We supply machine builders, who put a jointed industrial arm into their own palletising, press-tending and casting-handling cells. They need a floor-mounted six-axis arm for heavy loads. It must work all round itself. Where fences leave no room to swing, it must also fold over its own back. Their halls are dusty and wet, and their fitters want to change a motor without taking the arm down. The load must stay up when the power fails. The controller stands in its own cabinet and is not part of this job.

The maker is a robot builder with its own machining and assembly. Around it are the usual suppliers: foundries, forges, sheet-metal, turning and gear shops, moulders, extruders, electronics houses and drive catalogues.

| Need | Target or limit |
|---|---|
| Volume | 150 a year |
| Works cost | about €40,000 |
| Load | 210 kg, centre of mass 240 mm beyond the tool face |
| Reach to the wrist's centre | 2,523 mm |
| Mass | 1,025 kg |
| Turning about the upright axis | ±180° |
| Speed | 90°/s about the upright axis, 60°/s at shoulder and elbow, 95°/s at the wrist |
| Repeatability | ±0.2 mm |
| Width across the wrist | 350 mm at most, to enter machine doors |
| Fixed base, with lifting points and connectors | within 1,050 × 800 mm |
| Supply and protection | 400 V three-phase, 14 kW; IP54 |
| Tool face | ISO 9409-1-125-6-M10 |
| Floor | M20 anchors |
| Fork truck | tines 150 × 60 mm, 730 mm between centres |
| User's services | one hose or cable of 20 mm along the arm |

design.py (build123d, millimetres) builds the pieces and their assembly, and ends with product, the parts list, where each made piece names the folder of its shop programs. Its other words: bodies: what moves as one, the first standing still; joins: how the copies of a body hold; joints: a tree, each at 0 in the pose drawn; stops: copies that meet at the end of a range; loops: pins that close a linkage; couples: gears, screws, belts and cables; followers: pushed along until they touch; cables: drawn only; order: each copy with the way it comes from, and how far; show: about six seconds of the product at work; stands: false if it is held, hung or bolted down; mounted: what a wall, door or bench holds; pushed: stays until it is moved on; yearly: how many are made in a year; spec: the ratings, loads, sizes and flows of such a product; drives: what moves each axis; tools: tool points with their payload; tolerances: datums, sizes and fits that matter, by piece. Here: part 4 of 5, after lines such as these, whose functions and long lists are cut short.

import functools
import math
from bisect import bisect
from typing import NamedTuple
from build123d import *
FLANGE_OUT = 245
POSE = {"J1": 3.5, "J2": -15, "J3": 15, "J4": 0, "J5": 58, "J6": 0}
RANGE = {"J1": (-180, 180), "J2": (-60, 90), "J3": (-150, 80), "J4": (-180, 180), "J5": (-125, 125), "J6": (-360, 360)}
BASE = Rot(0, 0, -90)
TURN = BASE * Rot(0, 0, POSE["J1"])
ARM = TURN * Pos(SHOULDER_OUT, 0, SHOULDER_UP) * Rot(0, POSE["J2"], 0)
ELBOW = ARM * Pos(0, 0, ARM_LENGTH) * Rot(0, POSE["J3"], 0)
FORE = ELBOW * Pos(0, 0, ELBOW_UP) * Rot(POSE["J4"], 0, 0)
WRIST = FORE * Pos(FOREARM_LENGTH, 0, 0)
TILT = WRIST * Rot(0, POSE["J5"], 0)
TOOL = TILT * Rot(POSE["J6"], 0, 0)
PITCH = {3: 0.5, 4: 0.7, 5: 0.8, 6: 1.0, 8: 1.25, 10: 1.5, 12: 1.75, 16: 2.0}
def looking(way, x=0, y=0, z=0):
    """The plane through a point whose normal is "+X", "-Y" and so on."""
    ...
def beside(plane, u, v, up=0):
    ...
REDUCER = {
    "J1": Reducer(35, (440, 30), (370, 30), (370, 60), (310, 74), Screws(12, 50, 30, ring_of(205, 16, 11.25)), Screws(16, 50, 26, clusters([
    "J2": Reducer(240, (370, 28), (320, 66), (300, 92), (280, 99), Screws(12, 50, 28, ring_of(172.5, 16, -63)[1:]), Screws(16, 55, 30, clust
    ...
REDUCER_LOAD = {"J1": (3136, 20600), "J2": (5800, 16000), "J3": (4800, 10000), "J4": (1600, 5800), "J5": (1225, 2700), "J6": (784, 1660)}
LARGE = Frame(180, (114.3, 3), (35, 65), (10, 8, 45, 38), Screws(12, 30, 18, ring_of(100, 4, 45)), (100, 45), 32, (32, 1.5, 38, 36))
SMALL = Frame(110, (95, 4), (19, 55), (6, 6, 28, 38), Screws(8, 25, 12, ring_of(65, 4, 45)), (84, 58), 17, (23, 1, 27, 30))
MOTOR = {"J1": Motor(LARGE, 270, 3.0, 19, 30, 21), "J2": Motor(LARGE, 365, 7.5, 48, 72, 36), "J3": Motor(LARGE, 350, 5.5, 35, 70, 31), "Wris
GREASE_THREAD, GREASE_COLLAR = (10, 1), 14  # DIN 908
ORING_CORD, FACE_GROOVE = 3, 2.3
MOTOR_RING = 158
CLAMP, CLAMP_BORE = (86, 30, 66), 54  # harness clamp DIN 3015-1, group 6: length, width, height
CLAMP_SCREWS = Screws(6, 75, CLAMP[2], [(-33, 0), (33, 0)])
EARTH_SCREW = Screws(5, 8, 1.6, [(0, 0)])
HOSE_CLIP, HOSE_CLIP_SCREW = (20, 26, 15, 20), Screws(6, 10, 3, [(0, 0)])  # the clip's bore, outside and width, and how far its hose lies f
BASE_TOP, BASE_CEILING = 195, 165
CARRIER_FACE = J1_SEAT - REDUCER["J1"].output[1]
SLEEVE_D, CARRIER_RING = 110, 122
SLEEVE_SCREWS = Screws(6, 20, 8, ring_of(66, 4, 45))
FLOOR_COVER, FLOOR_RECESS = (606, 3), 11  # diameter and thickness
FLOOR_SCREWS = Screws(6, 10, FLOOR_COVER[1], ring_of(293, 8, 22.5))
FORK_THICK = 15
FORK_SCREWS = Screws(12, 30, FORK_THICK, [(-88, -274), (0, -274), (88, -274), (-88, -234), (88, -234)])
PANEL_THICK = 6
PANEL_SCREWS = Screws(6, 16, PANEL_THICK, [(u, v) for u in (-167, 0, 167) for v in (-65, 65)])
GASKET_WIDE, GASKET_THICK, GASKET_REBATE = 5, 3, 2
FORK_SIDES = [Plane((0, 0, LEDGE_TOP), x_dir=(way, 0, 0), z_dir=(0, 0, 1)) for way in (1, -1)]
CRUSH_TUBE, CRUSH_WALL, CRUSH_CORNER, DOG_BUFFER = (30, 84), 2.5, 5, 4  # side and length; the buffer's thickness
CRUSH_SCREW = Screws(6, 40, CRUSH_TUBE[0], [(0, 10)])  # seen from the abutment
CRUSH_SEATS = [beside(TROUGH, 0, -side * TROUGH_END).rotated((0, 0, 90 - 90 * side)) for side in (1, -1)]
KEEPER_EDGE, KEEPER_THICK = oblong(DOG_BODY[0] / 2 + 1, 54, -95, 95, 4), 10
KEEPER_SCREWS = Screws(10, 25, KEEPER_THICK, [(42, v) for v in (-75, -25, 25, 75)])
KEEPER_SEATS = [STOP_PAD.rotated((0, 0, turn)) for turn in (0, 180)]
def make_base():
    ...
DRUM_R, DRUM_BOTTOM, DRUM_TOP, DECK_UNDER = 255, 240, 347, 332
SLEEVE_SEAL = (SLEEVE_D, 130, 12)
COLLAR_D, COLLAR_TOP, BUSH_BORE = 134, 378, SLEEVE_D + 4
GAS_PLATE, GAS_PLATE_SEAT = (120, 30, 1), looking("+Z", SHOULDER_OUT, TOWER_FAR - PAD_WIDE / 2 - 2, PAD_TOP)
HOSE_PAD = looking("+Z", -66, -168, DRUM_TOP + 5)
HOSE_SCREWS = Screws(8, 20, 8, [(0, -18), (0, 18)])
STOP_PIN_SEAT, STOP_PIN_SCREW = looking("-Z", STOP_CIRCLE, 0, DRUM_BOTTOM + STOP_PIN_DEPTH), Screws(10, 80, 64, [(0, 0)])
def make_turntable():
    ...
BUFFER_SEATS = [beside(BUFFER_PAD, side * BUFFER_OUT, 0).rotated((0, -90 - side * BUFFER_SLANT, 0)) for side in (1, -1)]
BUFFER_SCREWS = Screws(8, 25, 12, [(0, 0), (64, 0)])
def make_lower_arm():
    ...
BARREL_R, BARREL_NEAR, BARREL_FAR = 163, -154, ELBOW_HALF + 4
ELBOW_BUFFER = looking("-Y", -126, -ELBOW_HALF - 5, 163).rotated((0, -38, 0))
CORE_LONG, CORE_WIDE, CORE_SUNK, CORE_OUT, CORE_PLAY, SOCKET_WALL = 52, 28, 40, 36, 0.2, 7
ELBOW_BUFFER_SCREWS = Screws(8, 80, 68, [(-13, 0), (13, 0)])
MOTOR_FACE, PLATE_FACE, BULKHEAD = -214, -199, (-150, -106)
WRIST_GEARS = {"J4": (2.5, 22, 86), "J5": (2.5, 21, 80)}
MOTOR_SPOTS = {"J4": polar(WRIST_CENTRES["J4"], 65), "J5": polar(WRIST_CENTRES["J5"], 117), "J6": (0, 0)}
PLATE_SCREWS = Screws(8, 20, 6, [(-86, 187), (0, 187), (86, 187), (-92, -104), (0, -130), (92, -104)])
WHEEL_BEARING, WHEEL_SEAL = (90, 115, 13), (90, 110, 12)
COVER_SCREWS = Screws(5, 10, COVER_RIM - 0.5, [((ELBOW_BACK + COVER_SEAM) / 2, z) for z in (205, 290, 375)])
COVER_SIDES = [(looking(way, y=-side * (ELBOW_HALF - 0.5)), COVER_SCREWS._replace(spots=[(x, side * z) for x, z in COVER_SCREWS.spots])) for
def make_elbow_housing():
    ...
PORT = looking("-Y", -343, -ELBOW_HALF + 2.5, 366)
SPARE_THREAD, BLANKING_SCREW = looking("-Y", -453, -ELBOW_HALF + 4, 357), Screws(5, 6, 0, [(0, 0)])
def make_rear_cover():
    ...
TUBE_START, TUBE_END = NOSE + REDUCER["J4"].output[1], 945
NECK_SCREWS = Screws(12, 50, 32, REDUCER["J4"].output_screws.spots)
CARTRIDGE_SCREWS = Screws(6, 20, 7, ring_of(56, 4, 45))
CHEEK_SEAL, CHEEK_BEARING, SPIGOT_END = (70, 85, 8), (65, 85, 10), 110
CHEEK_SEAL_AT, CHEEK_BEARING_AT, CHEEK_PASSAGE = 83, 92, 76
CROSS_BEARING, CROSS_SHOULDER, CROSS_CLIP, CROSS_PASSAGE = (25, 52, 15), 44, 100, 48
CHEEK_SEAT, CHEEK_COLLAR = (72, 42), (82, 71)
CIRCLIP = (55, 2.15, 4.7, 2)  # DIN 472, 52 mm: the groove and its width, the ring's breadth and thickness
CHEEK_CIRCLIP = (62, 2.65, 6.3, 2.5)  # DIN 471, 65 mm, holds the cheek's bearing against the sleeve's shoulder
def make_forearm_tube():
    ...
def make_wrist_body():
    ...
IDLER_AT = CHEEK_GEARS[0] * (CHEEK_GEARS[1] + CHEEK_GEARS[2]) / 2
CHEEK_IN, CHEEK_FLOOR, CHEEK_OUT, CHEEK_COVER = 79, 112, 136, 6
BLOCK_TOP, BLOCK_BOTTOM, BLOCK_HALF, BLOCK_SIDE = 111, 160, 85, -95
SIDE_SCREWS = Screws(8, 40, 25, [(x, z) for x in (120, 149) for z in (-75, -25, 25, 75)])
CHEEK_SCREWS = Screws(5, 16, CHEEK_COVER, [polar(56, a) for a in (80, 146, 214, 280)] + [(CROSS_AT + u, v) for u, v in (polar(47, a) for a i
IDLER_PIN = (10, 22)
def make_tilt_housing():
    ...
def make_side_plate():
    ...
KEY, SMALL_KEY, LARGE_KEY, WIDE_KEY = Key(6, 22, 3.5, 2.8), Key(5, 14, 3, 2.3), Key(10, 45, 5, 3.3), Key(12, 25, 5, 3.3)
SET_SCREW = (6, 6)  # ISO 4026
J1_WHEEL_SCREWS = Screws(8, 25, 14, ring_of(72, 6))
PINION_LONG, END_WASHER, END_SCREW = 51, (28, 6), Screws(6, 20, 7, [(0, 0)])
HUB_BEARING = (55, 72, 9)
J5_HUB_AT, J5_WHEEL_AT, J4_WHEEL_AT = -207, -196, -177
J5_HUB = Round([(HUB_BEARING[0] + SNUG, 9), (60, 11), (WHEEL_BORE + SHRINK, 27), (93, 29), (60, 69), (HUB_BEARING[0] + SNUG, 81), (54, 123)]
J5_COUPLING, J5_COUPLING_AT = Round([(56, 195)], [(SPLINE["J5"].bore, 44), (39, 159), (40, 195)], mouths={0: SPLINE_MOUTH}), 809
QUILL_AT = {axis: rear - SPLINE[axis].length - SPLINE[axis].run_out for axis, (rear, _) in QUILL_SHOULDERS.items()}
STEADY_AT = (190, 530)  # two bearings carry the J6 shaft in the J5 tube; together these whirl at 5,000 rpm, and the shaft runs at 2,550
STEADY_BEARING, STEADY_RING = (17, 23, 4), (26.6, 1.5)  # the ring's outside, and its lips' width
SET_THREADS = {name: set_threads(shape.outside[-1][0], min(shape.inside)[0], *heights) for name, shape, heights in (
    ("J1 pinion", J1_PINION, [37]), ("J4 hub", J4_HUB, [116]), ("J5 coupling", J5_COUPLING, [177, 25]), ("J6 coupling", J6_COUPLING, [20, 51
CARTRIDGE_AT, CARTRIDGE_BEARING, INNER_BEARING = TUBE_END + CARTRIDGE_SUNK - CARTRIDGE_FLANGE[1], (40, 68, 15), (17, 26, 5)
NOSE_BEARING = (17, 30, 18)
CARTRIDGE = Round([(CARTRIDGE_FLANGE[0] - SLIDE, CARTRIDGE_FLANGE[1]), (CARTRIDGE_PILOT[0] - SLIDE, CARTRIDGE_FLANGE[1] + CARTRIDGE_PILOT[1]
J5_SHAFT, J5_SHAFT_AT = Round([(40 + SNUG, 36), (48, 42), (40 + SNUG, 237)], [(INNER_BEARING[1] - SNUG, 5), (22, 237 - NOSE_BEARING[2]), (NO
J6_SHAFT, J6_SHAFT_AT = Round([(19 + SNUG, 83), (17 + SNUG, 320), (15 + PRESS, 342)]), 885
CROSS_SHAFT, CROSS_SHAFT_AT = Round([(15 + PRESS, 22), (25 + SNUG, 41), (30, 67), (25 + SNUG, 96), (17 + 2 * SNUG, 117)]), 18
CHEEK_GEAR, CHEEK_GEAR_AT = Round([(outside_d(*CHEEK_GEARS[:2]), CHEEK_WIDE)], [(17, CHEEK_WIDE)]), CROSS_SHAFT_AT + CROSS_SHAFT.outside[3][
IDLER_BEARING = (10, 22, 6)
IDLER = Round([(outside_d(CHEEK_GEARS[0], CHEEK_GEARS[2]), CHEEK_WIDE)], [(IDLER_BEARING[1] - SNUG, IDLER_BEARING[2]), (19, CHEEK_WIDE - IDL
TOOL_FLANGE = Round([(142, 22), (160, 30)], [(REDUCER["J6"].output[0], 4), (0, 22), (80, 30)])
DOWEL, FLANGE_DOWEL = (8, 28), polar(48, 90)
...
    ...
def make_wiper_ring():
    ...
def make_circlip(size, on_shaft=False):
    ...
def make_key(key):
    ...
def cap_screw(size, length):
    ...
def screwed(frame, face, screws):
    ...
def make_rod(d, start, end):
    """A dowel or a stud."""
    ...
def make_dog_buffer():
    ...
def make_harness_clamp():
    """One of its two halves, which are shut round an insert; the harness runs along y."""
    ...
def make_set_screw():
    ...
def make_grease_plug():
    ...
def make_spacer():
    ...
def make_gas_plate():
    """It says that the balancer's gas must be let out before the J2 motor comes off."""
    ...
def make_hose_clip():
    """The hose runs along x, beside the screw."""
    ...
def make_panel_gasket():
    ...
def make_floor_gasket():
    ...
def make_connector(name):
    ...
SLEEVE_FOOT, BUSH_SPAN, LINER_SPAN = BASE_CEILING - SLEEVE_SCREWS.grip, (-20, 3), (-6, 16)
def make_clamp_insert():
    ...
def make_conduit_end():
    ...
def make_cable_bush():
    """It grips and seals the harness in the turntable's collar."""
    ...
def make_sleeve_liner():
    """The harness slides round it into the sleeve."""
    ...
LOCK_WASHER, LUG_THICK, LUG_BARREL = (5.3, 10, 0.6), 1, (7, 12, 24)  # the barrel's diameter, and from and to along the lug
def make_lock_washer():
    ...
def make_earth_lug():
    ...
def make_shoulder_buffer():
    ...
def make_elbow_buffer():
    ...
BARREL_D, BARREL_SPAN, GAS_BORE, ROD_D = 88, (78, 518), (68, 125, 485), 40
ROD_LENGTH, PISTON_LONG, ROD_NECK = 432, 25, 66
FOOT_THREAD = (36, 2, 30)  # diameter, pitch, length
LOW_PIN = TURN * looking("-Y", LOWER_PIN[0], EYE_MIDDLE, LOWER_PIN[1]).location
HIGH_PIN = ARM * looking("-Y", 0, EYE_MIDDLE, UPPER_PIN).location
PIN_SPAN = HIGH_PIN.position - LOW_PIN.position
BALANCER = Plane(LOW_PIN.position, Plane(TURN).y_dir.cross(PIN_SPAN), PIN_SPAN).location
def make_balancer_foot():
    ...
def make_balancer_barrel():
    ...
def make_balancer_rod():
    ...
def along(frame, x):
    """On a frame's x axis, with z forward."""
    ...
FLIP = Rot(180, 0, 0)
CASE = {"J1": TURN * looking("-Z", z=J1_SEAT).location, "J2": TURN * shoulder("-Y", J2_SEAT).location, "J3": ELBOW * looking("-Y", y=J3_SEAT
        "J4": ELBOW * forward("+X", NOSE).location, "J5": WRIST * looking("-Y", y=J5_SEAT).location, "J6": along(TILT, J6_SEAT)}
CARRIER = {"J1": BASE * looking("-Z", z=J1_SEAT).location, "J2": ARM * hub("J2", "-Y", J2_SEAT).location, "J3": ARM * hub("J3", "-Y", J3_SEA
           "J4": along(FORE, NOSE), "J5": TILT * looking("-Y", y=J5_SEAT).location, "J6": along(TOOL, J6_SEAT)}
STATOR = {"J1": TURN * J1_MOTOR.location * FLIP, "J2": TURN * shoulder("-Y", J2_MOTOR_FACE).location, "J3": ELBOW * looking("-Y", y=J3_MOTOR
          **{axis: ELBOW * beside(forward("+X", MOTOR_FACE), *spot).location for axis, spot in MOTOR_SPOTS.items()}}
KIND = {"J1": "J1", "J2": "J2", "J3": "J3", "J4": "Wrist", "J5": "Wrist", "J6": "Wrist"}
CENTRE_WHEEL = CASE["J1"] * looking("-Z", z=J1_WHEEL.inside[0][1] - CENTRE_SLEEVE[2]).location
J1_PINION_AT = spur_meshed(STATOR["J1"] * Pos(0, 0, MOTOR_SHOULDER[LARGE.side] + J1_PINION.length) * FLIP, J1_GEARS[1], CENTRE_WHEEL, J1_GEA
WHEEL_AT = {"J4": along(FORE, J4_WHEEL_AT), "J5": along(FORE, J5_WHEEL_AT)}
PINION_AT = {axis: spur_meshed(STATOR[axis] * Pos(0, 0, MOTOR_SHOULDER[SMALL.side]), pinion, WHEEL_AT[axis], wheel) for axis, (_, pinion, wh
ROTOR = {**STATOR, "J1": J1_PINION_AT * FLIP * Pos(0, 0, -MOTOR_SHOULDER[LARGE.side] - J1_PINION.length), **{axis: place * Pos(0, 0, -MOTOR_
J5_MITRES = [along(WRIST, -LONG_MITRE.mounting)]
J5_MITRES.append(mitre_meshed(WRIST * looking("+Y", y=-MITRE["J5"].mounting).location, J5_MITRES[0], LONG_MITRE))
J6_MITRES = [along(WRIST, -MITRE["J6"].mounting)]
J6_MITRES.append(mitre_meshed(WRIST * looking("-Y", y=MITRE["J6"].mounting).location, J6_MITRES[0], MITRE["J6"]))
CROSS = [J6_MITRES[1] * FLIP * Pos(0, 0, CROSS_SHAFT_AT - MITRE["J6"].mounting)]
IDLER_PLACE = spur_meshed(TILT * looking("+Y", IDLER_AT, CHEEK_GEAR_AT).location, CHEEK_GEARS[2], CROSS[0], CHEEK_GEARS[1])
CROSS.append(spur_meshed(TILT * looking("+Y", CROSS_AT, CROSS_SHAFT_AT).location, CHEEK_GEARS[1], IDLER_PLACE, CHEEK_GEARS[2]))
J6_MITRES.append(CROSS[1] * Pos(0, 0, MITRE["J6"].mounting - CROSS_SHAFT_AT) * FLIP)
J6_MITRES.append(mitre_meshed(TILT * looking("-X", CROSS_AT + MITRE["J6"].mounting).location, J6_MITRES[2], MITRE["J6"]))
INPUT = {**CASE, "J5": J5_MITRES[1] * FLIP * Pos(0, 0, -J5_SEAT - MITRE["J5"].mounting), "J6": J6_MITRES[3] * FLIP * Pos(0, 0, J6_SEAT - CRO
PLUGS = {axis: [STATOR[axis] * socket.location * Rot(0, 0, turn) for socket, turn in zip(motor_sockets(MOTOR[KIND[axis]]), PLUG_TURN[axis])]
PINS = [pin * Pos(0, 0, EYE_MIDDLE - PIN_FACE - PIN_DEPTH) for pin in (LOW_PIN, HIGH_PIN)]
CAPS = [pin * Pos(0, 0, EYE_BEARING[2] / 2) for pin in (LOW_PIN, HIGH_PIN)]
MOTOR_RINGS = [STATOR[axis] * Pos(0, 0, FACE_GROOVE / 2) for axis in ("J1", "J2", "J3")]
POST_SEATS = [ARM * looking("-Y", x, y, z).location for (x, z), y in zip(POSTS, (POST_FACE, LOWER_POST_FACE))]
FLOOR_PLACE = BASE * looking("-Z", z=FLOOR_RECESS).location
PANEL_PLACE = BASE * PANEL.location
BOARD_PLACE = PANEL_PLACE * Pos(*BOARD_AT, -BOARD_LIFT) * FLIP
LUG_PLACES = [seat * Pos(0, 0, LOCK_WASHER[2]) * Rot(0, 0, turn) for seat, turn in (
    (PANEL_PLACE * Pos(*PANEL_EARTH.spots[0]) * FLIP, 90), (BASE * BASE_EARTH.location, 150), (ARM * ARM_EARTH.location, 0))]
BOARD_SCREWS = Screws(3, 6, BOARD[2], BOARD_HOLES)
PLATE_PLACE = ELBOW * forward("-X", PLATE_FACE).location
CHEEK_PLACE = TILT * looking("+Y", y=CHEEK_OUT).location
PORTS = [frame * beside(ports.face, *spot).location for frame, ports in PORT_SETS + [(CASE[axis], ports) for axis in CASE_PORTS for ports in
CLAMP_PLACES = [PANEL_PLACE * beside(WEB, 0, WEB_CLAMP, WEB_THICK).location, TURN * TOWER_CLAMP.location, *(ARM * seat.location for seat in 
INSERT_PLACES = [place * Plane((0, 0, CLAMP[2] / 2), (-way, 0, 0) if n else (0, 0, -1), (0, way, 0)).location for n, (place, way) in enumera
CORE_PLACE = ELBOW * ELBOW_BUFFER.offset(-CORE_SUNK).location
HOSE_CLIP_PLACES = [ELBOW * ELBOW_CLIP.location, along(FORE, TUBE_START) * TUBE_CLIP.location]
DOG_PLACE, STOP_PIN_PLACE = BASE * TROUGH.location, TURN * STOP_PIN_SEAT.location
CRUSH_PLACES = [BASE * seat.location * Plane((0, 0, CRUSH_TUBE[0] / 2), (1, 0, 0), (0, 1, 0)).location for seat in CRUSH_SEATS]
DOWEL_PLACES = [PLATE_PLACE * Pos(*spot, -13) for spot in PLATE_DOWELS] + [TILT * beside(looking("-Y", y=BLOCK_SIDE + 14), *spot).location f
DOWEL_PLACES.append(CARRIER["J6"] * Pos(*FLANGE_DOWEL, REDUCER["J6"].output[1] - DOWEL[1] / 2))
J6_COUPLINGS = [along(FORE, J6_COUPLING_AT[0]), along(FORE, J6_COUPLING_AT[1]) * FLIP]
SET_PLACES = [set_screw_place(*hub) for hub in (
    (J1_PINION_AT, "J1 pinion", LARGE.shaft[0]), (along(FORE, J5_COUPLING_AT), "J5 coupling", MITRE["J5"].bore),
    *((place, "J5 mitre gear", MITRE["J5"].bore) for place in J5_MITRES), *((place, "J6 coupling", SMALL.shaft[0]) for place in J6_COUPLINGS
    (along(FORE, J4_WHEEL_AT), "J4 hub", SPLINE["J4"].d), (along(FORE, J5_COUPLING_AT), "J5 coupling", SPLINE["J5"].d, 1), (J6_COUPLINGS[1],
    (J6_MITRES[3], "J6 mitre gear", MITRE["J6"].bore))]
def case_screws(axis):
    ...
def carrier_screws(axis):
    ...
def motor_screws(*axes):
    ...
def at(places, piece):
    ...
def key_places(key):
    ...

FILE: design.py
# name: size, and where each one stands
BEARINGS = {
    "Wheel bearing": (WHEEL_BEARING, [along(FORE, BULKHEAD[0] + k * WHEEL_BEARING[2]) for k in (0, 1)]),
    "Hub bearing": (HUB_BEARING, [along(FORE, J5_HUB_AT + z) for z in (0, J5_HUB.outside[-3][1])]),
    "Cartridge bearing": (CARTRIDGE_BEARING, [along(FORE, CARTRIDGE_AT + z) for z in (CARTRIDGE.inside[0][1] - CARTRIDGE_BEARING[2], CARTRIDGE.inside[1][1])]),
    "Inner shaft bearing": (INNER_BEARING, [along(FORE, J5_SHAFT_AT)]),
    "Nose bearing": (NOSE_BEARING, [along(FORE, J5_SHAFT_AT + J5_SHAFT.inside[1][1])]),
    "Steady bearing": (STEADY_BEARING, [along(FORE, x) for x in STEADY_AT]),
    "Cross shaft bearing": (CROSS_BEARING, [place * Pos(0, 0, y - CROSS_SHAFT_AT) for place in CROSS for y in (CROSS_SHOULDER, CROSS_CLIP - CROSS_BEARING[2])]),
    "Cheek bearing": (CHEEK_BEARING, [WRIST * looking("+Y", y=CHEEK_BEARING_AT).location]),
    "Idler bearing": (IDLER_BEARING, [IDLER_PLACE * Pos(0, 0, z) for z in (0, IDLER.inside[1][1])]),
    "Eye bearing": (EYE_BEARING, [pin * Pos(0, 0, -EYE_BEARING[2] / 2) for pin in (LOW_PIN, HIGH_PIN)]),
}


def rings(name, outer):
    size, places = BEARINGS[name]
    return at(places, bearing_ring(size, outer))


if __name__ == "__main__":
    assembly = Compound(children=[
        BASE * make_base(),  # Base-1
        *at([BASE * side.location for side in FORK_SIDES], make_fork_plate()),  # Fork plate
        *at([BASE * beside(side, s * (FORK_HALF - LOOP_LONG / 2), FORK_OUT + LOOP_WIDE / 2, FORK_THICK).location for side in FORK_SIDES for s in (1, -1)], make_fork_loop()),  # Fork loop
        *[screw for side in FORK_SIDES for screw in screwed(BASE, side.offset(FORK_THICK), FORK_SCREWS)],  # Fork screw
        PANEL_PLACE * Pos(0, 0, -GASKET_REBATE) * make_panel_gasket(),  # Panel gasket-1
        PANEL_PLACE * make_connector_plate(),  # Connector plate-1
        PANEL_PLACE * WEB.location * make_clamp_web(),  # Clamp web-1
        *screwed(PANEL_PLACE, Plane.XY.offset(PANEL_THICK), PANEL_SCREWS),  # Panel screw
        PANEL_PLACE * Pos(*CONNECTORS["Power"][0], PANEL_THICK) * make_connector("Power"),  # Power connector-1
        PANEL_PLACE * Pos(*CONNECTORS["Signal"][0], PANEL_THICK) * make_connector("Signal"),  # Signal connector-1
        *[screw for name in CONNECTORS for screw in screwed(PANEL_PLACE, Plane.XY.offset(PANEL_THICK + connector_screws(name).grip), connector_screws(name))],  # Connector screw
        *at([BOARD_PLACE * Pos(*spot, -BOARD_LIFT) for spot in BOARD_HOLES], make_spacer()),  # Board spacer
        BOARD_PLACE * make_battery_board(),  # Battery board-1
        *screwed(BOARD_PLACE, Plane.XY.offset(BOARD[2]), BOARD_SCREWS),  # Board screw
        *at(LUG_PLACES, Pos(0, 0, -LOCK_WASHER[2]) * make_lock_washer()),  # Earth lock washer
        *at(LUG_PLACES, make_earth_lug()),  # Earth lug
        *at(LUG_PLACES, Pos(0, 0, LUG_THICK) * cap_screw(EARTH_SCREW.size, EARTH_SCREW.length)),  # Earth screw
        *at([place * half for place in CLAMP_PLACES for half in (Pos(), Pos(0, 0, CLAMP[2]) * FLIP)], make_harness_clamp()),  # Harness clamp
        INSERT_PLACES[0] * make_clamp_insert(),  # Clamp insert-1
        *at(INSERT_PLACES[1:], make_conduit_end()),  # Conduit end
        *[screw for place in CLAMP_PLACES for screw in screwed(place, Plane.XY.offset(CLAMP_SCREWS.grip), CLAMP_SCREWS)],  # Clamp screw
        DOG_PLACE * make_stop_dog(),  # Stop dog-1
        *at([BASE * seat.location for seat in KEEPER_SEATS], make_dog_keeper()),  # Dog keeper
        *[screw for seat in KEEPER_SEATS for screw in screwed(BASE, seat.offset(KEEPER_THICK), KEEPER_SCREWS)],  # Keeper screw
        *at(CRUSH_PLACES, make_crush_tube()),  # Crush tube
        *[screw for seat in CRUSH_SEATS for screw in screwed(BASE, seat.offset(CRUSH_SCREW.grip), CRUSH_SCREW)],  # Tube screw with thread lock
        *at([place * Pos(0, 0, CRUSH_TUBE[1]) for place in CRUSH_PLACES], make_dog_buffer()),  # Dog buffer
        STOP_PIN_PLACE * make_stop_pin(),  # Stop pin-1
        *screwed(STOP_PIN_PLACE, Plane.XY.offset(STOP_PIN_SCREW.grip), STOP_PIN_SCREW),  # Stop pin screw with thread lock
        BASE * Pos(0, 0, CARRIER_FACE - FACE_GROOVE / 2) * make_o_ring(CARRIER_RING),  # Carrier O-ring-1
        BASE * Pos(0, 0, BASE_CEILING + FACE_GROOVE / 2) * make_o_ring(SLEEVE_D),  # Sleeve O-ring-1
        BASE * Pos(0, 0, SLEEVE_FOOT) * make_cable_sleeve(),  # Cable sleeve-1
        *screwed(BASE, looking("-Z", z=SLEEVE_FOOT), SLEEVE_SCREWS),  # Sleeve screw
        BASE * Pos(0, 0, SLEEVE_FOOT) * make_sleeve_liner(),  # Sleeve liner-1
        TURN * Pos(0, 0, COLLAR_TOP) * make_cable_bush(),  # Cable bush-1
        FLOOR_PLACE * Pos(0, 0, -GASKET_REBATE) * make_floor_gasket(),  # Floor gasket-1
        FLOOR_PLACE * make_floor_cover(),  # Floor cover-1
        *screwed(FLOOR_PLACE, Plane.XY.offset(FLOOR_COVER[1]), FLOOR_SCREWS),  # Floor screw with thread lock
        TURN * make_turntable(),  # Turntable-1
        TURN * Pos(0, 0, DECK_UNDER + SLEEVE_SEAL[2]) * FLIP * make_lip_seal(SLEEVE_SEAL),  # Sleeve seal-1
        CENTRE_WHEEL * make_j1_wheel(),  # J1 wheel-1
        *screwed(CENTRE_WHEEL, j1_wheel_cuts()[0].face, J1_WHEEL_SCREWS),  # J1 wheel screw
        J1_PINION_AT * make_j1_pinion(),  # J1 pinion-1
        TURN * HOSE_PAD.location * make_hose_bracket(),  # Hose bracket-1

        *screwed(TURN, HOSE_PAD.offset(HOSE_THICK), HOSE_SCREWS),  # Bracket screw with thread lock
        *at(HOSE_CLIP_PLACES, make_hose_clip()),  # Hose clip
        *[screw for place in HOSE_CLIP_PLACES for screw in screwed(place, Plane.XY.offset(HOSE_CLIP_SCREW.grip), HOSE_CLIP_SCREW)],  # Hose clip screw
        TURN * GAS_PLATE_SEAT.location * make_gas_plate(),  # Gas plate-1
        ARM * make_lower_arm(),  # Lower arm-1
        *at(POST_SEATS, make_cable_post()),  # Cable post
        *at([seat * Pos(0, 0, POST_STUD[1] / 2 + 1) for seat in POST_SEATS], make_rod(POST_STUD[0], -POST_STUD[1], 0)),  # Post stud
        *at([ARM * seat.location for seat in BUFFER_SEATS], make_shoulder_buffer()),  # Shoulder buffer
        *[screw for seat in BUFFER_SEATS for screw in screwed(ARM, seat.offset(BUFFER_SCREWS.grip), BUFFER_SCREWS)],  # Shoulder buffer screw
        *at(PINS, make_balancer_pin()),  # Balancer pin
        *at(CAPS, make_pin_cap()),  # Pin cap
        *[screw for cap in CAPS for screw in screwed(cap, cap_cuts()[0].face, CAP_SCREWS)],  # Pin cap screw
        BALANCER * make_balancer_foot(),  # Balancer foot-1
        BALANCER * make_balancer_barrel(),  # Balancer barrel-1
        BALANCER * Pos(0, 0, PIN_SPAN.length) * make_balancer_rod(),  # Balancer rod-1
        ELBOW * make_elbow_housing(),  # Elbow housing-1
        ELBOW * looking("-Y", y=BARREL_NEAR).location * make_wiper_ring(),  # Wiper ring-1
        ELBOW * ELBOW_BUFFER.location * make_elbow_buffer(),  # Elbow buffer-1
        CORE_PLACE * make_buffer_core(),  # Buffer core-1
        *screwed(CORE_PLACE, core_holes().face, ELBOW_BUFFER_SCREWS),  # Elbow buffer screw
        ELBOW * make_rear_cover(),  # Rear cover-1
        *[screw for face, screws in COVER_SIDES for screw in screwed(ELBOW, face, screws)],  # Cover screw
        *screwed(ELBOW, SPARE_THREAD, BLANKING_SCREW),  # Blanking screw
        ELBOW * PORT.offset(-CABLE_PORT.outside[0][1]).location * make_cable_port(),  # Cable port-1
        PLATE_PLACE * make_motor_plate(),  # Motor plate-1
        *screwed(PLATE_PLACE, Plane.XY.offset(PLATE_SCREWS.grip), PLATE_SCREWS),  # Plate screw with thread lock
        *at(DOWEL_PLACES, make_rod(DOWEL[0], 0, DOWEL[1])),  # Dowel
        PINION_AT["J4"] * make_wrist_pinion("J4"),  # J4 pinion-1
        PINION_AT["J5"] * make_wrist_pinion("J5"),  # J5 pinion-1
        *at([place * Pos(0, 0, PINION_LONG) for place in PINION_AT.values()], make_end_washer()),  # End washer
        *[screw for place in PINION_AT.values() for screw in screwed(place, Plane.XY.offset(PINION_LONG + END_WASHER[1]), END_SCREW)],  # End screw with thread lock
        WHEEL_AT["J4"] * make_wrist_wheel("J4"),  # J4 wheel-1
        WHEEL_AT["J5"] * make_wrist_wheel("J5"),  # J5 wheel-1
        along(FORE, J4_WHEEL_AT) * make_j4_hub(),  # J4 hub-1
        along(FORE, J5_HUB_AT) * make_j5_hub(),  # J5 hub-1
        along(FORE, BULKHEAD[0] + 2 * WHEEL_BEARING[2] + 1 + WHEEL_SEAL[2]) * FLIP * make_lip_seal(WHEEL_SEAL),  # Wheel seal-1
        along(FORE, QUILL_AT["J4"]) * make_j4_drive_tube(),  # J4 drive tube-1
        along(FORE, QUILL_AT["J5"]) * make_j5_drive_tube(),  # J5 drive tube-1
        along(FORE, QUILL_AT["J6"]) * make_j6_drive_shaft(),  # J6 drive shaft-1
        along(FORE, J5_COUPLING_AT) * make_j5_coupling(),  # J5 coupling-1
        *at(J6_COUPLINGS, make_j6_coupling()),  # J6 coupling
        along(FORE, TUBE_START) * make_forearm_tube(),  # Forearm tube-1
        WRIST * make_wrist_body(),  # Wrist body-1
        WRIST * looking("+Y", y=CHEEK_SEAT[1]).location * make_cheek_sleeve(),  # Cheek sleeve-1
        WRIST * looking("+Y", y=CHEEK_BEARING_AT + CHEEK_BEARING[2]).location * make_circlip(CHEEK_CIRCLIP, on_shaft=True),  # Cheek circlip-1
        *screwed(FORE, looking("+X", TUBE_END + NECK_SCREWS.grip), NECK_SCREWS),  # Neck screw
        along(FORE, CARTRIDGE_AT) * make_cartridge(),  # Cartridge-1
        *screwed(along(FORE, CARTRIDGE_AT), cartridge_cuts()[0].face, CARTRIDGE_SCREWS),  # Cartridge screw
        along(FORE, J5_SHAFT_AT) * make_j5_input_shaft(),  # J5 input shaft-1
        along(FORE, J6_SHAFT_AT) * make_j6_input_shaft(),  # J6 input shaft-1
        J5_MITRES[0] * make_mitre_gear(LONG_MITRE),  # J5 long mitre gear-1
        J5_MITRES[1] * make_mitre_gear(MITRE["J5"]),  # J5 mitre gear-1
        *at(J6_MITRES, make_mitre_gear(MITRE["J6"])),  # J6 mitre gear
        *at(J5_MITRES, make_shim_pack("J5")),  # J5 shim pack
        *at(J6_MITRES, make_shim_pack("J6")),  # J6 shim pack
        *at(CROSS, make_cross_shaft()),  # Cross shaft
        *at([place * Pos(0, 0, CROSS_CLIP - CROSS_SHAFT_AT) for place in CROSS], make_circlip(CIRCLIP)),  # Circlip
        *at([place * Pos(0, 0, CHEEK_GEAR_AT - CROSS_SHAFT_AT) for place in CROSS], make_cheek_gear()),  # Cheek gear
        IDLER_PLACE * make_idler(),  # Idler-1
        TILT * looking("+Y", IDLER_AT, CHEEK_FLOOR - IDLER_PIN[1]).location * make_idler_pin(),  # Idler pin-1
        *at(SET_PLACES, make_set_screw()),  # Set screw with thread lock
        *at(key_places(KEY), make_key(KEY)),  # Key
        *at(key_places(WIDE_KEY), make_key(WIDE_KEY)),  # Wide key
        *at(key_places(SMALL_KEY), make_key(SMALL_KEY)),  # Small key
        TILT * make_tilt_housing(),  # Tilt housing-1
        TILT * looking("+Y", y=CHEEK_SEAL_AT).location * make_lip_seal(CHEEK_SEAL),  # Cheek seal-1
        CHEEK_PLACE * make_cheek_cover(),  # Cheek cover-1
        *screwed(CHEEK_PLACE, Plane.XY.offset(CHEEK_COVER), CHEEK_SCREWS),  # Cheek screw
        TILT * make_side_plate(),  # Side plate-1
        *screwed(TILT, looking("-Y", y=BLOCK_SIDE - SIDE_SCREWS.grip), SIDE_SCREWS),  # Side screw
        along(TOOL, FLANGE_OUT - TOOL_FLANGE.length) * make_tool_flange(),  # Tool flange-1
        *at(PORTS, make_grease_plug()),  # Grease plug
        CASE["J1"] * reducer_case("J1"),  # J1 reducer case-1
        CARRIER["J1"] * reducer_carrier("J1"),  # J1 reducer carrier-1
        INPUT["J1"] * reducer_input("J1"),  # J1 reducer input-1
        CASE["J1"] * Pos(0, 0, ORING_AT) * make_o_ring(o_ring_bore("J1")),  # J1 O-ring-1
        *case_screws("J1"),  # J1 case screw
        *carrier_screws("J1"),  # J1 carrier screw
        CASE["J2"] * reducer_case("J2"),  # J2 reducer case-1
        CARRIER["J2"] * reducer_carrier("J2"),  # J2 reducer carrier-1
        INPUT["J2"] * reducer_input("J2"),  # J2 reducer input-1
        CASE["J2"] * Pos(0, 0, ORING_AT) * make_o_ring(o_ring_bore("J2")),  # J2 O-ring-1
        *case_screws("J2"),  # J2 case screw
        *carrier_screws("J2"),  # J2 carrier screw
        CASE["J3"] * reducer_case("J3"),  # J3 reducer case-1
        CARRIER["J3"] * reducer_carrier("J3"),  # J3 reducer carrier-1
        INPUT["J3"] * reducer_input("J3"),  # J3 reducer input-1
        CASE["J3"] * Pos(0, 0, ORING_AT) * make_o_ring(o_ring_bore("J3")),  # J3 O-ring-1
        *case_screws("J3"),  # J3 case screw
        *carrier_screws("J3"),  # J3 carrier screw
        CASE["J4"] * reducer_case("J4"),  # J4 reducer case-1
        CARRIER["J4"] * reducer_carrier("J4"),  # J4 reducer carrier-1
        INPUT["J4"] * reducer_input("J4"),  # J4 reducer input-1
        CASE["J4"] * Pos(0, 0, ORING_AT) * make_o_ring(o_ring_bore("J4")),  # J4 O-ring-1
        *case_screws("J4"),  # J4 case screw
        *carrier_screws("J4"),  # J4 carrier screw
        CASE["J5"] * reducer_case("J5"),  # J5 reducer case-1
        CARRIER["J5"] * reducer_carrier("J5"),  # J5 reducer carrier-1
        INPUT["J5"] * reducer_input("J5"),  # J5 reducer input-1
        CASE["J5"] * Pos(0, 0, ORING_AT) * make_o_ring(o_ring_bore("J5")),  # J5 O-ring-1
        *case_screws("J5"),  # J5 case screw
        *carrier_screws("J5"),  # J5 carrier screw
        CASE["J6"] * reducer_case("J6"),  # J6 reducer case-1
        CARRIER["J6"] * reducer_carrier("J6"),  # J6 reducer carrier-1
        INPUT["J6"] * reducer_input("J6"),  # J6 reducer input-1
        CASE["J6"] * Pos(0, 0, ORING_AT) * make_o_ring(o_ring_bore("J6")),  # J6 O-ring-1
        *case_screws("J6"),  # J6 case screw
        *carrier_screws("J6"),  # J6 carrier screw
        STATOR["J1"] * motor_case("J1"),  # J1 motor stator-1
        STATOR["J1"] * motor_brake("J1"),  # J1 motor brake-1
        STATOR["J1"] * motor_encoder("J1"),  # J1 motor encoder-1
        ROTOR["J1"] * motor_rotor("J1"),  # J1 motor rotor-1
        STATOR["J2"] * motor_case("J2"),  # J2 motor stator-1
        STATOR["J2"] * motor_brake("J2"),  # J2 motor brake-1
        STATOR["J2"] * motor_encoder("J2"),  # J2 motor encoder-1
        ROTOR["J2"] * motor_rotor("J2"),  # J2 motor rotor-1
        STATOR["J3"] * motor_case("J3"),  # J3 motor stator-1
        STATOR["J3"] * motor_brake("J3"),  # J3 motor brake-1
        STATOR["J3"] * motor_encoder("J3"),  # J3 motor encoder-1
        ROTOR["J3"] * motor_rotor("J3"),  # J3 motor rotor-1
        *at([STATOR[axis] for axis in MOTOR_SPOTS], motor_case("Wrist")),  # Wrist motor stator
        *at([STATOR[axis] for axis in MOTOR_SPOTS], motor_brake("Wrist")),  # Wrist motor brake
        *at([STATOR[axis] for axis in MOTOR_SPOTS], motor_encoder("Wrist")),  # Wrist motor encoder
        *at([ROTOR[axis] for axis in MOTOR_SPOTS], motor_rotor("Wrist")),  # Wrist motor rotor
        *at(MOTOR_RINGS, make_o_ring(MOTOR_RING)),  # Motor O-ring
        *motor_screws("J1", "J2", "J3"),  # Large motor screw
        *motor_screws(*MOTOR_SPOTS),  # Wrist motor screw
        *at([PLUGS[axis][0] for axis in ("J1", "J2", "J3")], make_plug(LARGE.plug)),  # Large power plug
        *at([PLUGS[axis][0] for axis in MOTOR_SPOTS], make_plug(SMALL.plug)),  # Wrist power plug
        *at([PLUGS[axis][1] for axis in PLUGS], make_plug(SIGNAL_PLUG)),  # Encoder plug
        *rings("Wheel bearing", False),  # Wheel bearing inner
        *rings("Wheel bearing", True),  # Wheel bearing outer
        *rings("Hub bearing", False),  # Hub bearing inner
        *rings("Hub bearing", True),  # Hub bearing outer
        *rings("Cartridge bearing", False),  # Cartridge bearing inner
        *rings("Cartridge bearing", True),  # Cartridge bearing outer
        *rings("Inner shaft bearing", False),  # Inner shaft bearing inner
        *rings("Inner shaft bearing", True),  # Inner shaft bearing outer
        *rings("Nose bearing", False),  # Nose bearing inner
        *rings("Nose bearing", True),  # Nose bearing outer
        *rings("Steady bearing", False),  # Steady bearing inner
        *rings("Steady bearing", True),  # Steady bearing outer
        *at(BEARINGS["Steady bearing"][1], make_steady_ring()),  # Steady bearing ring
        *rings("Cross shaft bearing", False),  # Cross shaft bearing inner
        *rings("Cross shaft bearing", True),  # Cross shaft bearing outer
        *rings("Cheek bearing", False),  # Cheek bearing inner
        *rings("Cheek bearing", True),  # Cheek bearing outer
        *rings("Idler bearing", False),  # Idler bearing inner
        *rings("Idler bearing", True),  # Idler bearing outer
        *rings("Eye bearing", False),  # Eye bearing inner
        *rings("Eye bearing", True),  # Eye bearing outer
        *at(CAPS, make_circlip(EYE_CIRCLIP)),  # Eye circlip
    ])


# ---------------------------------------------------------------- the product

ORANGE = "#e58a22 paint"
AXES = list(REDUCER)


def made(folder, material, finish, **more):
    return {"folder": folder, "material": material, "finish": finish, **more}


def bought(name, finish, material, kg=None, **more):
    return {"bought": name, "finish": finish, "material": material, **({"grams": round(kg * 1000)} if kg else {}), **more}


def screw(screws, finish="blackened steel"):
    return {"bought": f"ISO4762 M{screws.size}x{screws.length}", "finish": finish}


def threads(*sets):
    """The planned threads of tapped holes."""
    return [{"male": False, "d": holes.d, "pitch": holes.pitch, "from": list(holes.face.from_local_coords(spot)), "to": list(holes.face.from_local_coords((*spot, -holes.depth)))} for holes in sets for spot in holes.spots]


def socket_thread(face, size, male):
    return {"male": male, "d": size[0], "pitch": size[1], "from": list(face.origin), "to": list(face.offset(-PLUG_NUT - 2 * male).origin)}


# Screws in joints, and all that end in a gear room, are set in sealing thread lock, whether their name says so or not
IRON, GEAR_STEEL, SHAFT_STEEL, PLATE_STEEL = "ductile iron", "case-hardening steel 16MnCr5", "steel C45", "mild steel S235"
PIECES = {
    "Base": made("base", IRON, ORANGE),
    "Turntable": made("turntable", IRON, ORANGE),
    "Lower arm": made("lower_arm", IRON, ORANGE),
    "Elbow housing": made("elbow_housing", IRON, ORANGE),
    "Forearm tube": made("forearm_tube", IRON, ORANGE),
    "Wrist body": made("wrist_body", IRON, ORANGE),
    "Tilt housing": made("tilt_housing", IRON, ORANGE),
    "Side plate": made("side_plate", IRON, ORANGE),
    "Rear cover": made("rear_cover", "aluminium A356", ORANGE),
    "Fork plate": made("fork_plate", PLATE_STEEL, ORANGE),
    "Fork loop": made("fork_loop", PLATE_STEEL, ORANGE),
    "Connector plate": made("connector_plate", PLATE_STEEL, ORANGE),
    "Floor cover": made("floor_cover", PLATE_STEEL, ORANGE),
    "Hose bracket": made("hose_bracket", PLATE_STEEL, ORANGE),
    "Cable post": made("cable_post", PLATE_STEEL, ORANGE),
    "Cheek cover": made("cheek_cover", PLATE_STEEL, ORANGE),
    "Clamp web": made("clamp_web", PLATE_STEEL, ORANGE),
    "Stop dog": made("stop_dog", "alloy steel 42CrMo4", "blackened steel"),
    "Stop pin": made("stop_pin", "alloy steel 42CrMo4", "blackened steel"),
    "Buffer core": made("buffer_core", "alloy steel 42CrMo4", "blackened steel"),
    "Dog keeper": made("dog_keeper", "structural steel S355", "zinc steel"),
    "Crush tube": made("crush_tube", "structural steel S355", "zinc steel"),
    "End washer": made("end_washer", PLATE_STEEL, "steel"),
    "Motor plate": made("motor_plate", PLATE_STEEL, "blackened steel"),
    "Battery board": made("battery_board", "FR4", "green plastic"),
    "Cable sleeve": made("cable_sleeve", SHAFT_STEEL, "blackened steel"),
    "Cable port": made("cable_port", "aluminium 6061-T6", ORANGE),
    "Balancer pin": made("balancer_pin", "alloy steel 42CrMo4", "blackened steel"),
    "Pin cap": made("pin_cap", SHAFT_STEEL, ORANGE),
    "Tool flange": made("tool_flange", "alloy steel 42CrMo4", "nickel"),
    **{name: made(name.lower().replace(" ", "_"), GEAR_STEEL, "steel") for name in ("J1 wheel", "J1 pinion", "J4 pinion", "J4 wheel", "J5 pinion", "J5 wheel", "Cheek gear", "Idler")},
    **{name: made(name.lower().replace(" ", "_"), SHAFT_STEEL, "steel") for name in ("J4 hub", "J5 hub", "J4 drive tube", "J5 drive tube", "J6 drive shaft", "J5 coupling", "J6 coupling", "Cartridge", "J5 input shaft", "J6 input shaft", "Cheek sleeve", "Cross shaft", "Idler pin")},
    "Fork screw": screw(FORK_SCREWS, ORANGE),
    "Panel screw": screw(PANEL_SCREWS),
    "Connector screw": screw(connector_screws("Power")),
    "Board screw": screw(BOARD_SCREWS),
    "Sleeve screw": screw(SLEEVE_SCREWS),
    "J1 wheel screw": screw(J1_WHEEL_SCREWS),
    "Floor screw with thread lock": screw(FLOOR_SCREWS),
    "Bracket screw with thread lock": screw(HOSE_SCREWS),
    "Shoulder buffer screw": screw(BUFFER_SCREWS),
    "Elbow buffer screw": screw(ELBOW_BUFFER_SCREWS),
    "Pin cap screw": screw(CAP_SCREWS, ORANGE),
    "Cover screw": screw(COVER_SCREWS, ORANGE),
    "Earth screw": screw(EARTH_SCREW, "zinc steel"),
    "Clamp screw": screw(CLAMP_SCREWS),
    "Blanking screw": screw(BLANKING_SCREW, ORANGE),
    "Set screw with thread lock": {"bought": "ISO4026 M{}x{}".format(*SET_SCREW), "finish": "blackened steel"},
    **{f"{name} O-ring": {"bought": f"ORING {bore}x{ORING_CORD}"} for name, bore in (("Carrier", CARRIER_RING), ("Sleeve", SLEEVE_D), ("Motor", MOTOR_RING))},
    "Plate screw with thread lock": screw(PLATE_SCREWS),
    "Neck screw": screw(NECK_SCREWS, ORANGE),
    "Cartridge screw": screw(CARTRIDGE_SCREWS),
    "Cheek screw": screw(CHEEK_SCREWS, ORANGE),
    "Side screw": screw(SIDE_SCREWS),
    "Large motor screw": screw(LARGE.screws),
    "Wrist motor screw": screw(SMALL.screws),
    "Post stud": {"bought": f"ROD M{POST_STUD[0]}x{POST_STUD[1]}"},
    "Dowel": {"bought": "ISO2338 {}x{}".format(*DOWEL)},
    "Keeper screw": screw(KEEPER_SCREWS),
    "Tube screw with thread lock": screw(CRUSH_SCREW),
    "Stop pin screw with thread lock": screw(STOP_PIN_SCREW),
    "End screw with thread lock": screw(END_SCREW),
    "Dog buffer": bought("polyurethane end plug for a 30 x 30 tube", "black plastic", "TPU"),
    "Harness clamp": bought("half of a hose clamp DIN 3015-1, group 6, 54 mm", "black plastic", "PA6"),
    "Hose clip": bought("rubber-lined steel clip, 15 mm wide, for a 20 mm hose", "zinc steel", PLATE_STEEL),
    "Hose clip screw": screw(HOSE_CLIP_SCREW),
    "Gas plate": bought("self-adhesive engraved aluminium plate 120 x 30 x 1: let the gas out before this motor comes off", "#f2c200 paint", "aluminium 6061-T6"),
    "Sleeve liner": bought("slit edge-protecting bush for a 100 mm bore", "black plastic", "PA6"),
    **{f"{axis} shim pack": bought(f"shim rings DIN 988 {gear.bore} x {gear.shim}, packed to about {SHIMS} mm", "steel", "spring steel") for axis, gear in MITRE.items()},
    "Wide key": bought("parallel key DIN 6885 A 12x8x25", "steel", SHAFT_STEEL),
    "Key": bought("parallel key DIN 6885 A 6x6x22", "steel", SHAFT_STEEL),
    "Small key": bought("parallel key DIN 6885 A 5x5x14", "steel", SHAFT_STEEL),
    "Circlip": bought("internal circlip DIN 472 52x2", "blackened steel", "spring steel", flexible=True),
    "Cheek circlip": bought("external circlip DIN 471 65x2.5", "blackened steel", "spring steel", flexible=True),
    "Eye circlip": bought("internal circlip DIN 472 80x2.5", "blackened steel", "spring steel", flexible=True),
    "Grease plug": bought("screw plug DIN 908 M10x1 with sealing ring", "zinc steel", "steel C45", threads=[{"male": True, "d": GREASE_THREAD[0], "pitch": GREASE_THREAD[1], "from": [0, 0, 0], "to": [0, 0, -8]}]),
    "Board spacer": bought("hexagon spacer M3 x 10, male and female", "brass", "brass C360", threads=[
        {"male": True, "d": 3, "pitch": PITCH[3], "from": [0, 0, 0], "to": [0, 0, -PANEL_THICK]}, {"male": False, "d": 3, "pitch": PITCH[3], "from": [0, 0, BOARD_LIFT], "to": [0, 0, BOARD_LIFT - 7]}]),
    "Power connector": bought("bulkhead connector size 24B, modular, 40 A and 16 A contacts with earth", "grey paint", "aluminium A380", 0.45),
    "Signal connector": bought("bulkhead connector size 16B, 72 contacts, screened", "grey paint", "aluminium A380", 0.3),
    "Earth lug": bought("crimped ring terminal DIN 46234 M5, 6 mm2", "tin", "copper"),
    "Earth lock washer": bought("serrated lock washer DIN 6798 A 5.3", "zinc steel", "spring steel"),
    "Floor gasket": bought("self-adhesive ring gasket of closed-cell EPDM foam, 3 mm", "black rubber", "foam"),
    "Panel gasket": bought("self-adhesive frame gasket of closed-cell EPDM foam, 3 mm", "black rubber", "foam"),
    "Cable bush": bought("slit sealing insert for a 114 mm bore, thirteen cables", "black rubber", "rubber NBR"),
    "Clamp insert": bought("slit strain-relief insert for a 54 mm clamp, fourteen cables", "black rubber", "rubber NBR"),
    "Conduit end": bought("slit end sleeve for 54 mm corrugated conduit, with ribbed socket and cable star for nine cables", "black rubber", "rubber NBR"),
    "Wiper ring": bought("wiper ring 296 x 315 x 9", "black rubber", "rubber NBR"),
    "Shoulder buffer": bought("polyurethane stop buffer 108 x 44 x 34 on a steel sole", "black plastic", "TPU", 0.3),
    "Elbow buffer": bought(f"polyurethane buffer cap 60 x 46 x 40 for a {CORE_LONG} x {CORE_WIDE} core", "black plastic", "TPU"),
    **{name: bought("lip seal DIN 3760 {} x {} x {}".format(*size), "black rubber", "rubber NBR") for name, size in (("Sleeve seal", SLEEVE_SEAL), ("Wheel seal", WHEEL_SEAL), ("Cheek seal", CHEEK_SEAL))},
    **{f"Balancer {part}": bought("nitrogen gas spring cylinder, 40 mm rod, 333 mm stroke, 19 kN at 150 bar", finish, SHAFT_STEEL, kg) for part, finish, kg in (("foot", "chrome", 3), ("barrel", "black paint", 11), ("rod", "chrome", 7))},
    **{f"{axis} mitre gear": bought(f"stock mitre bevel gear, module {gear.module}, {gear.teeth} teeth, case-hardened, keyed and ground bore {gear.bore}", "steel", GEAR_STEEL) for axis, gear in MITRE.items()},
    "J5 long mitre gear": bought(f"mitre bevel gear with long hub, module {LONG_MITRE.module}, {LONG_MITRE.teeth} teeth, case-hardened, keyed and ground bore {LONG_MITRE.bore}", "steel", GEAR_STEEL),
    **{name: bought(f"angled {kind} plug M{size[0]}, keyed", "black plastic", "zinc", kg, threads=[socket_thread(Plane.XY, size, False)])
       for name, kind, size, kg in (("Large power plug", "power and brake", LARGE.plug, 0.2), ("Wrist power plug", "power and brake", SMALL.plug, 0.1), ("Encoder plug", "encoder", SIGNAL_PLUG, 0.06))},
}

for part, male, spare in (("foot", True, 0), ("barrel", False, 4)):
    PIECES[f"Balancer {part}"]["threads"] = [{"male": male, "d": FOOT_THREAD[0], "pitch": FOOT_THREAD[1], "from": [0, 0, BARREL_SPAN[0]], "to": [0, 0, BARREL_SPAN[0] + FOOT_THREAD[2] + spare]}]
# The smaller ball bearings have C3 clearance, because both their rings are pressed; the cross shafts' have C4, as the cheek sleeve's bore also closes when it is shrunk in.
BEARING_NAMES = {"Wheel bearing": "ball bearing 61818, 90 x 115 x 13", "Hub bearing": "ball bearing 61811-2RS, 55 x 72 x 9", "Cartridge bearing": "ball bearing 6008-2RS C3, 40 x 68 x 15", "Inner shaft bearing": "ball bearing 61803-2RS C3, 17 x 26 x 5",
                 "Nose bearing": "needle roller and angular-contact ball bearing NKIA 5903, 17 x 30 x 18",
                 "Steady bearing": "ball bearing 61703-2RS, 17 x 23 x 4, in a rubber damping ring for a 26 mm tube",
                 "Cross shaft bearing": "ball bearing 6205 C4, 25 x 52 x 15", "Cheek bearing": "ball bearing 61813, 65 x 85 x 10", "Idler bearing": "ball bearing 6900 C3, 10 x 22 x 6", "Eye bearing": "sealed spherical roller bearing BS2-2208-2RS, 40 x 80 x 28"}
PIECES |= {f"{name} {ring}": bought(kind, "steel", "bearing steel 100Cr6") for name, kind in BEARING_NAMES.items() for ring in ("inner", "outer")}
PIECES["Steady bearing ring"] = bought(BEARING_NAMES["Steady bearing"], "black rubber", "rubber NBR")
for axis, unit in REDUCER.items():
    name = f"two-stage cycloidal reducer{', hollow,' * (axis in ('J1', 'J4'))} {unit.flange[0]} mm, ratio {unit.ratio}, {REDUCER_LOAD[axis][0]} N m, with {'tapered-roller' if axis in ('J2', 'J4') else 'angular-contact'} main bearings for a tilting moment of {REDUCER_LOAD[axis][1]} N m and {'seals at both sides' if axis == 'J4' else 'output seal'}"
    painted = ORANGE if axis in ("J4", "J5", "J6") else "blackened steel"
    PIECES |= {
        f"{axis} reducer case": bought(name, painted, GEAR_STEEL, unit.kg[0], threads=threads(*case_ports(axis))),
        f"{axis} reducer carrier": bought(name, painted, GEAR_STEEL, unit.kg[1], threads=threads(carrier_threads(axis))),
        f"{axis} reducer input": bought(name, "steel", GEAR_STEEL, unit.kg[2], threads=threads(centre_threads()) if axis == "J1" else []),
        f"{axis} O-ring": {"bought": f"ORING {o_ring_bore(axis)}x{ORING_CORD}"},
        f"{axis} case screw": screw(unit.case_screws, painted),
        f"{axis} carrier screw": screw(unit.output_screws, ORANGE if axis in ("J2", "J3", "J4", "J5") else "blackened steel"),
    }
for name in ("J5 mitre gear", "J5 long mitre gear", "J6 mitre gear", "J2 reducer input", "J3 reducer input"):
    PIECES[name]["threads"] = threads(SET_THREADS[name])
for kind, motor in MOTOR.items():
    name = f"AC servo motor, {motor.frame.side} mm frame, 400 V, {motor.kw} kW, {motor.torque} N m, 3000 rpm at most, with PTC thermal protector, 24 V brake {motor.brake} N m and 17-bit absolute encoder"
    power, signal = (socket_thread(face, size, True) for face, size in zip(motor_sockets(motor), (motor.frame.plug, SIGNAL_PLUG)))
    large = motor.frame is LARGE
    PIECES |= {
        f"{kind} motor stator": bought(name, "#303030 paint", "steel C45", 0.6 * motor.kg, threads=[power] * large),
        f"{kind} motor rotor": bought(name, "steel", "steel C45", 0.25 * motor.kg, threads=[] if large else threads(shaft_thread())),
        f"{kind} motor brake": bought(name, "zinc steel", "steel C45", 0.12 * motor.kg),
        f"{kind} motor encoder": bought(name, "#303030 paint", "aluminium A380", 0.03 * motor.kg, threads=[signal] + [power] * (not large)),
    }


def each(name, *numbers):
    return [f"{name}-{n}" for n in numbers]


def every(name, screws, sets=(0,)):
    """The copies of one set of screws, or of several like sets."""
    count = len(screws.spots)
    return [f"{name}-{k * count + n + 1}" for k in sets for n in range(count)]


def one(*names):
    return [f"{name}-1" for name in names]


def bearing(name, number=1):
    return each(f"{name} inner", number) + each(f"{name} outer", number)


def set_screws(*numbers):
    return each("Set screw with thread lock", *numbers)


def reducer(axis):
    return one(*(f"{axis} reducer {part}" for part in ("case", "carrier", "input")))


def motor_copy(axis, part):
    return f"{KIND[axis]} motor {part}-{max(1, AXES.index(axis) - 2)}"


def motor_copies(axis):
    return [motor_copy(axis, part) for part in ("stator", "brake", "encoder", "rotor")]


def motor_fixings(axis):
    frame = MOTOR[KIND[axis]].frame
    return every("Large motor screw" if frame is LARGE else "Wrist motor screw", frame.screws, [AXES.index(axis) % 3])


def motor_plugs(axis):
    number = AXES.index(axis)
    return each("Wrist power plug" if axis in MOTOR_SPOTS else "Large power plug", number % 3 + 1) + each("Encoder plug", number + 1)


def stator_side(*axes):
    return [copy for axis in axes for copy in motor_copies(axis)[:3] + motor_fixings(axis) + motor_plugs(axis)]


def case_fixings(axis):
    return every(f"{axis} case screw", REDUCER[axis].case_screws)


def carrier_fixings(axis):
    return every(f"{axis} carrier screw", REDUCER[axis].output_screws)


def case_side(*axes):
    return [copy for axis in axes for copy in one(f"{axis} reducer case", f"{axis} O-ring") + case_fixings(axis)]


def carrier_side(*axes):
    return [copy for axis in axes for copy in one(f"{axis} reducer carrier") + carrier_fixings(axis)]


def pin_side(n):
    return [f"Balancer pin-{n}", f"Pin cap-{n}", f"Eye bearing inner-{n}", *every("Pin cap screw", CAP_SCREWS, [n - 1])]


def clamp_side(n):
    return [f"Harness clamp-{2 * n - 1}", f"Conduit end-{n - 1}" if n > 1 else "Clamp insert-1", f"Harness clamp-{2 * n}", *every("Clamp screw", CLAMP_SCREWS, [n - 1])]


def pinion_side(axis):
    number = list(WRIST_GEARS).index(axis) + 1
    return [f"{axis} pinion-1", f"End washer-{number}", f"End screw with thread lock-{number}"]


def earth_side(n):
    return [f"Earth {part}-{n}" for part in ("lock washer", "lug", "screw")]


def cross_side(n):
    return [f"Cross shaft-{n}", f"Cheek gear-{n}", f"J6 mitre gear-{n + 1}", f"J6 shim pack-{n + 1}", *each("Small key", 2 * n, 2 * n + 1), *each("Cross shaft bearing inner", 2 * n - 1, 2 * n)]


BODIES = {
    "base": one("Base"),
    "stop dog": one("Stop dog"),
    "turntable": one("Turntable", "Sleeve seal", "Cable bush", "Hose bracket", "Gas plate") + every("Bracket screw with thread lock", HOSE_SCREWS) + each("Grease plug", 1, 2, 3, 4, 13) + each("Motor O-ring", 1, 2) + one("Stop pin", "Stop pin screw with thread lock")
    + case_side("J1", "J2") + stator_side("J1", "J2") + pin_side(1) + clamp_side(2),
    "lower arm": one("Lower arm") + [copy for name in ("Cable post", "Post stud", "Shoulder buffer") for copy in each(name, 1, 2)] + every("Shoulder buffer screw", BUFFER_SCREWS, (0, 1)) + carrier_side("J2", "J3") + pin_side(2) + earth_side(3)
    + clamp_side(3) + clamp_side(4),
    "elbow": one("Elbow housing", "Wiper ring", "Elbow buffer", "Buffer core", "Rear cover", "Cable port", "Motor plate", "Wheel seal", "Hub bearing outer") + every("Elbow buffer screw", ELBOW_BUFFER_SCREWS) + every("Cover screw", COVER_SCREWS, (0, 1))
    + every("Plate screw with thread lock", PLATE_SCREWS) + one("Blanking screw", "Hose clip", "Hose clip screw") + each("Motor O-ring", 3) + each("Dowel", 1, 2) + each("Grease plug", 5, 6, 7, 8, 14, 15) + each("Wheel bearing outer", 1, 2)
    + case_side("J3", "J4") + stator_side("J3", *MOTOR_SPOTS) + clamp_side(5),
    "forearm": one("Forearm tube", "Wrist body", "Cheek sleeve", "Cartridge", "Circlip", "Cheek bearing inner", "Cheek circlip") + every("Neck screw", NECK_SCREWS) + every("Cartridge screw", CARTRIDGE_SCREWS) + each("Grease plug", 9, 16) + each("Hose clip", 2) + each("Hose clip screw", 2)
    + each("Cartridge bearing outer", 1, 2) + each("Cross shaft bearing outer", 1, 2) + carrier_side("J4") + case_side("J5"),
    "tilt": one("Tilt housing", "Side plate", "Cheek cover", "Cheek seal", "Cheek bearing outer", "Idler pin") + each("Idler bearing inner", 1, 2) + each("Grease plug", 10, 11, 12, 17) + every("Cheek screw", CHEEK_SCREWS) + every("Side screw", SIDE_SCREWS)
    + each("Circlip", 2) + each("Dowel", 3, 4, 5) + each("Cross shaft bearing outer", 3, 4) + carrier_side("J5") + case_side("J6"),
    "flange": one("Tool flange") + each("Dowel", 6) + carrier_side("J6"),
    "balancer barrel": one("Balancer foot", "Balancer barrel", "Eye bearing outer", "Eye circlip"),
    "balancer rod": one("Balancer rod") + each("Eye bearing outer", 2) + each("Eye circlip", 2),
    "J1 wheel": one("J1 wheel", "J1 reducer input") + every("J1 wheel screw", J1_WHEEL_SCREWS),
    "J1 rotor": one("J1 motor rotor", "J1 pinion") + set_screws(1),
    "J2 rotor": one("J2 motor rotor", "J2 reducer input") + set_screws(7),
    "J3 rotor": one("J3 motor rotor", "J3 reducer input") + set_screws(8),
    "J4 shaft": one("J4 wheel", "J4 hub", "J4 drive tube", "J4 reducer input") + set_screws(9) + each("Wheel bearing inner", 1, 2) + each("Hub bearing outer", 2),
    "J4 rotor": one("Wrist motor rotor") + pinion_side("J4"),
    "J5 input": one("J5 reducer input", "J5 mitre gear") + each("J5 shim pack", 2) + each("Wide key", 3) + set_screws(4),
    "J5 shaft": one("J5 hub", "J5 drive tube", "J5 coupling", "J5 input shaft", "J5 long mitre gear", "J5 shim pack", "J5 wheel") + each("Wide key", 1, 2) + set_screws(2, 3, 10)
    + each("Hub bearing inner", 1, 2) + each("Cartridge bearing inner", 1, 2) + one("Inner shaft bearing outer", "Nose bearing outer") + each("Steady bearing outer", 1, 2) + each("Steady bearing ring", 1, 2),
    "J5 rotor": each("Wrist motor rotor", 2) + pinion_side("J5"),
    "J6 input": one("J6 reducer input") + each("J6 mitre gear", 4) + each("J6 shim pack", 4) + each("Small key", 6) + set_screws(12),
    "outer cross shaft": cross_side(2),
    "idler": one("Idler") + each("Idler bearing outer", 1, 2),
    "inner cross shaft": cross_side(1),
    "J6 shaft": one("J6 drive shaft", "J6 input shaft", "J6 mitre gear", "J6 shim pack", "Key", "Small key") + each("J6 coupling", 1, 2) + set_screws(5, 6, 11) + one("Inner shaft bearing inner", "Nose bearing inner") + each("Steady bearing inner", 1, 2) + each("Wrist motor rotor", 3),
}

# The seats of each bearing's inner and outer ring
SEATS = {
    "Wheel bearing": [("J4 hub-1", "Elbow housing-1")] * 2,
    "Hub bearing": [("J5 hub-1", "Motor plate-1"), ("J5 hub-1", "J4 hub-1")],
    "Cartridge bearing": [("J5 input shaft-1", "Cartridge-1")] * 2,
    "Inner shaft bearing": [("J6 input shaft-1", "J5 input shaft-1")],
    "Nose bearing": [("J6 input shaft-1", "J5 input shaft-1")],
    "Cross shaft bearing": [("Cross shaft-1", "Cheek sleeve-1")] * 2 + [("Cross shaft-2", "Tilt housing-1")] * 2,
    "Cheek bearing": [("Cheek sleeve-1", "Tilt housing-1")],
    "Idler bearing": [("Idler pin-1", "Idler-1")] * 2,
    "Eye bearing": [("Balancer pin-1", "Balancer foot-1"), ("Balancer pin-2", "Balancer rod-1")],
}
# The wrist wheels, the cheek sleeve, the balancer pins and the wheel bearings' outer rings are shrunk in, not pressed cold
PRESSED = {
    "Crush tube-1": one("Dog buffer"),
    "Crush tube-2": each("Dog buffer", 2),
    "Cable sleeve-1": one("Sleeve liner"),
    "Turntable-1": one("Sleeve seal", "Cable bush", "Balancer pin"),
    "Lower arm-1": each("Balancer pin", 2),
    "Elbow housing-1": one("Wiper ring", "Wheel seal") + each("Dowel", 1, 2),
    "Rear cover-1": one("Cable port"),
    "Wrist body-1": one("Cheek sleeve"),
    "Tilt housing-1": one("Cheek seal", "Idler pin") + each("Dowel", 3, 4, 5),
    "J4 hub-1": one("J4 wheel"),
    "J5 hub-1": one("J5 wheel"),
    "J5 drive tube-1": each("Steady bearing ring", 1, 2),
    "J6 input shaft-1": one("J6 mitre gear"),
    "Cross shaft-1": one("Cheek gear") + each("J6 mitre gear", 2),
    "Cross shaft-2": each("Cheek gear", 2) + each("J6 mitre gear", 3),
    "J6 reducer carrier-1": each("Dowel", 6),
}
JOINS = [[copy, seat, "press"] for seat, copies in PRESSED.items() for copy in copies]
JOINS += [[ring, seat, "press"] for name, seats in SEATS.items() for n, pair in enumerate(seats, 1) for ring, seat in zip(bearing(name, n), pair)]
JOINS += [[f"Fork loop-{n + 1}", f"Fork plate-{n // 2 + 1}", "weld"] for n in range(4)] + [["Clamp web-1", "Connector plate-1", "weld"]]
JOINS += [[insert, half, "clamp"] for n in range(len(CLAMP_PLACES)) for lower, insert, upper, *_ in [clamp_side(n + 1)] for half in (lower, upper)]
JOINS += [[ring, "J6 drive shaft-1", "glue"] for ring in each("Steady bearing inner", 1, 2)]
JOINS += [["Floor gasket-1", "Base-1", "glue"], ["Panel gasket-1", "Base-1", "glue"], ["Circlip-1", "Cheek sleeve-1", "snap"], ["Circlip-2", "Tilt housing-1", "snap"]]
JOINS += [["Eye circlip-1", "Balancer foot-1", "snap"], ["Eye circlip-2", "Balancer rod-1", "snap"], ["Cheek circlip-1", "Cheek sleeve-1", "snap"]]
JOINS += [["Elbow buffer-1", "Buffer core-1", "glue"]]  # polyurethane adhesive
JOINS += [["Gas plate-1", "Turntable-1", "glue"]]


def spot(frame, *point):
    return [round(v, 3) for v in (frame * Pos(*point)).position]


def heading(frame, way):
    """A direction of a frame, such as "-Y" or (1, 0, 1), in the product's coordinates."""
    way = looking(way).z_dir if isinstance(way, str) else Vector(way).normalized()
    return [round(v, 6) for v in (frame * Pos(way)).position - frame.position]


def hinge(name, on, frame, way="+Z", moves=None):
    limits = {"range": [end - POSE[name] for end in RANGE[name]]} if name in RANGE else {}
    return {"name": name, "type": "hinge", "on": on, "moves": moves or name, "at": spot(frame, 0, 0, 0), "axis": heading(frame, way), **limits}


STROKE = [BARREL_SPAN[1] + ROD_NECK - PIN_SPAN.length, GAS_BORE[2] + ROD_LENGTH - PIN_SPAN.length]
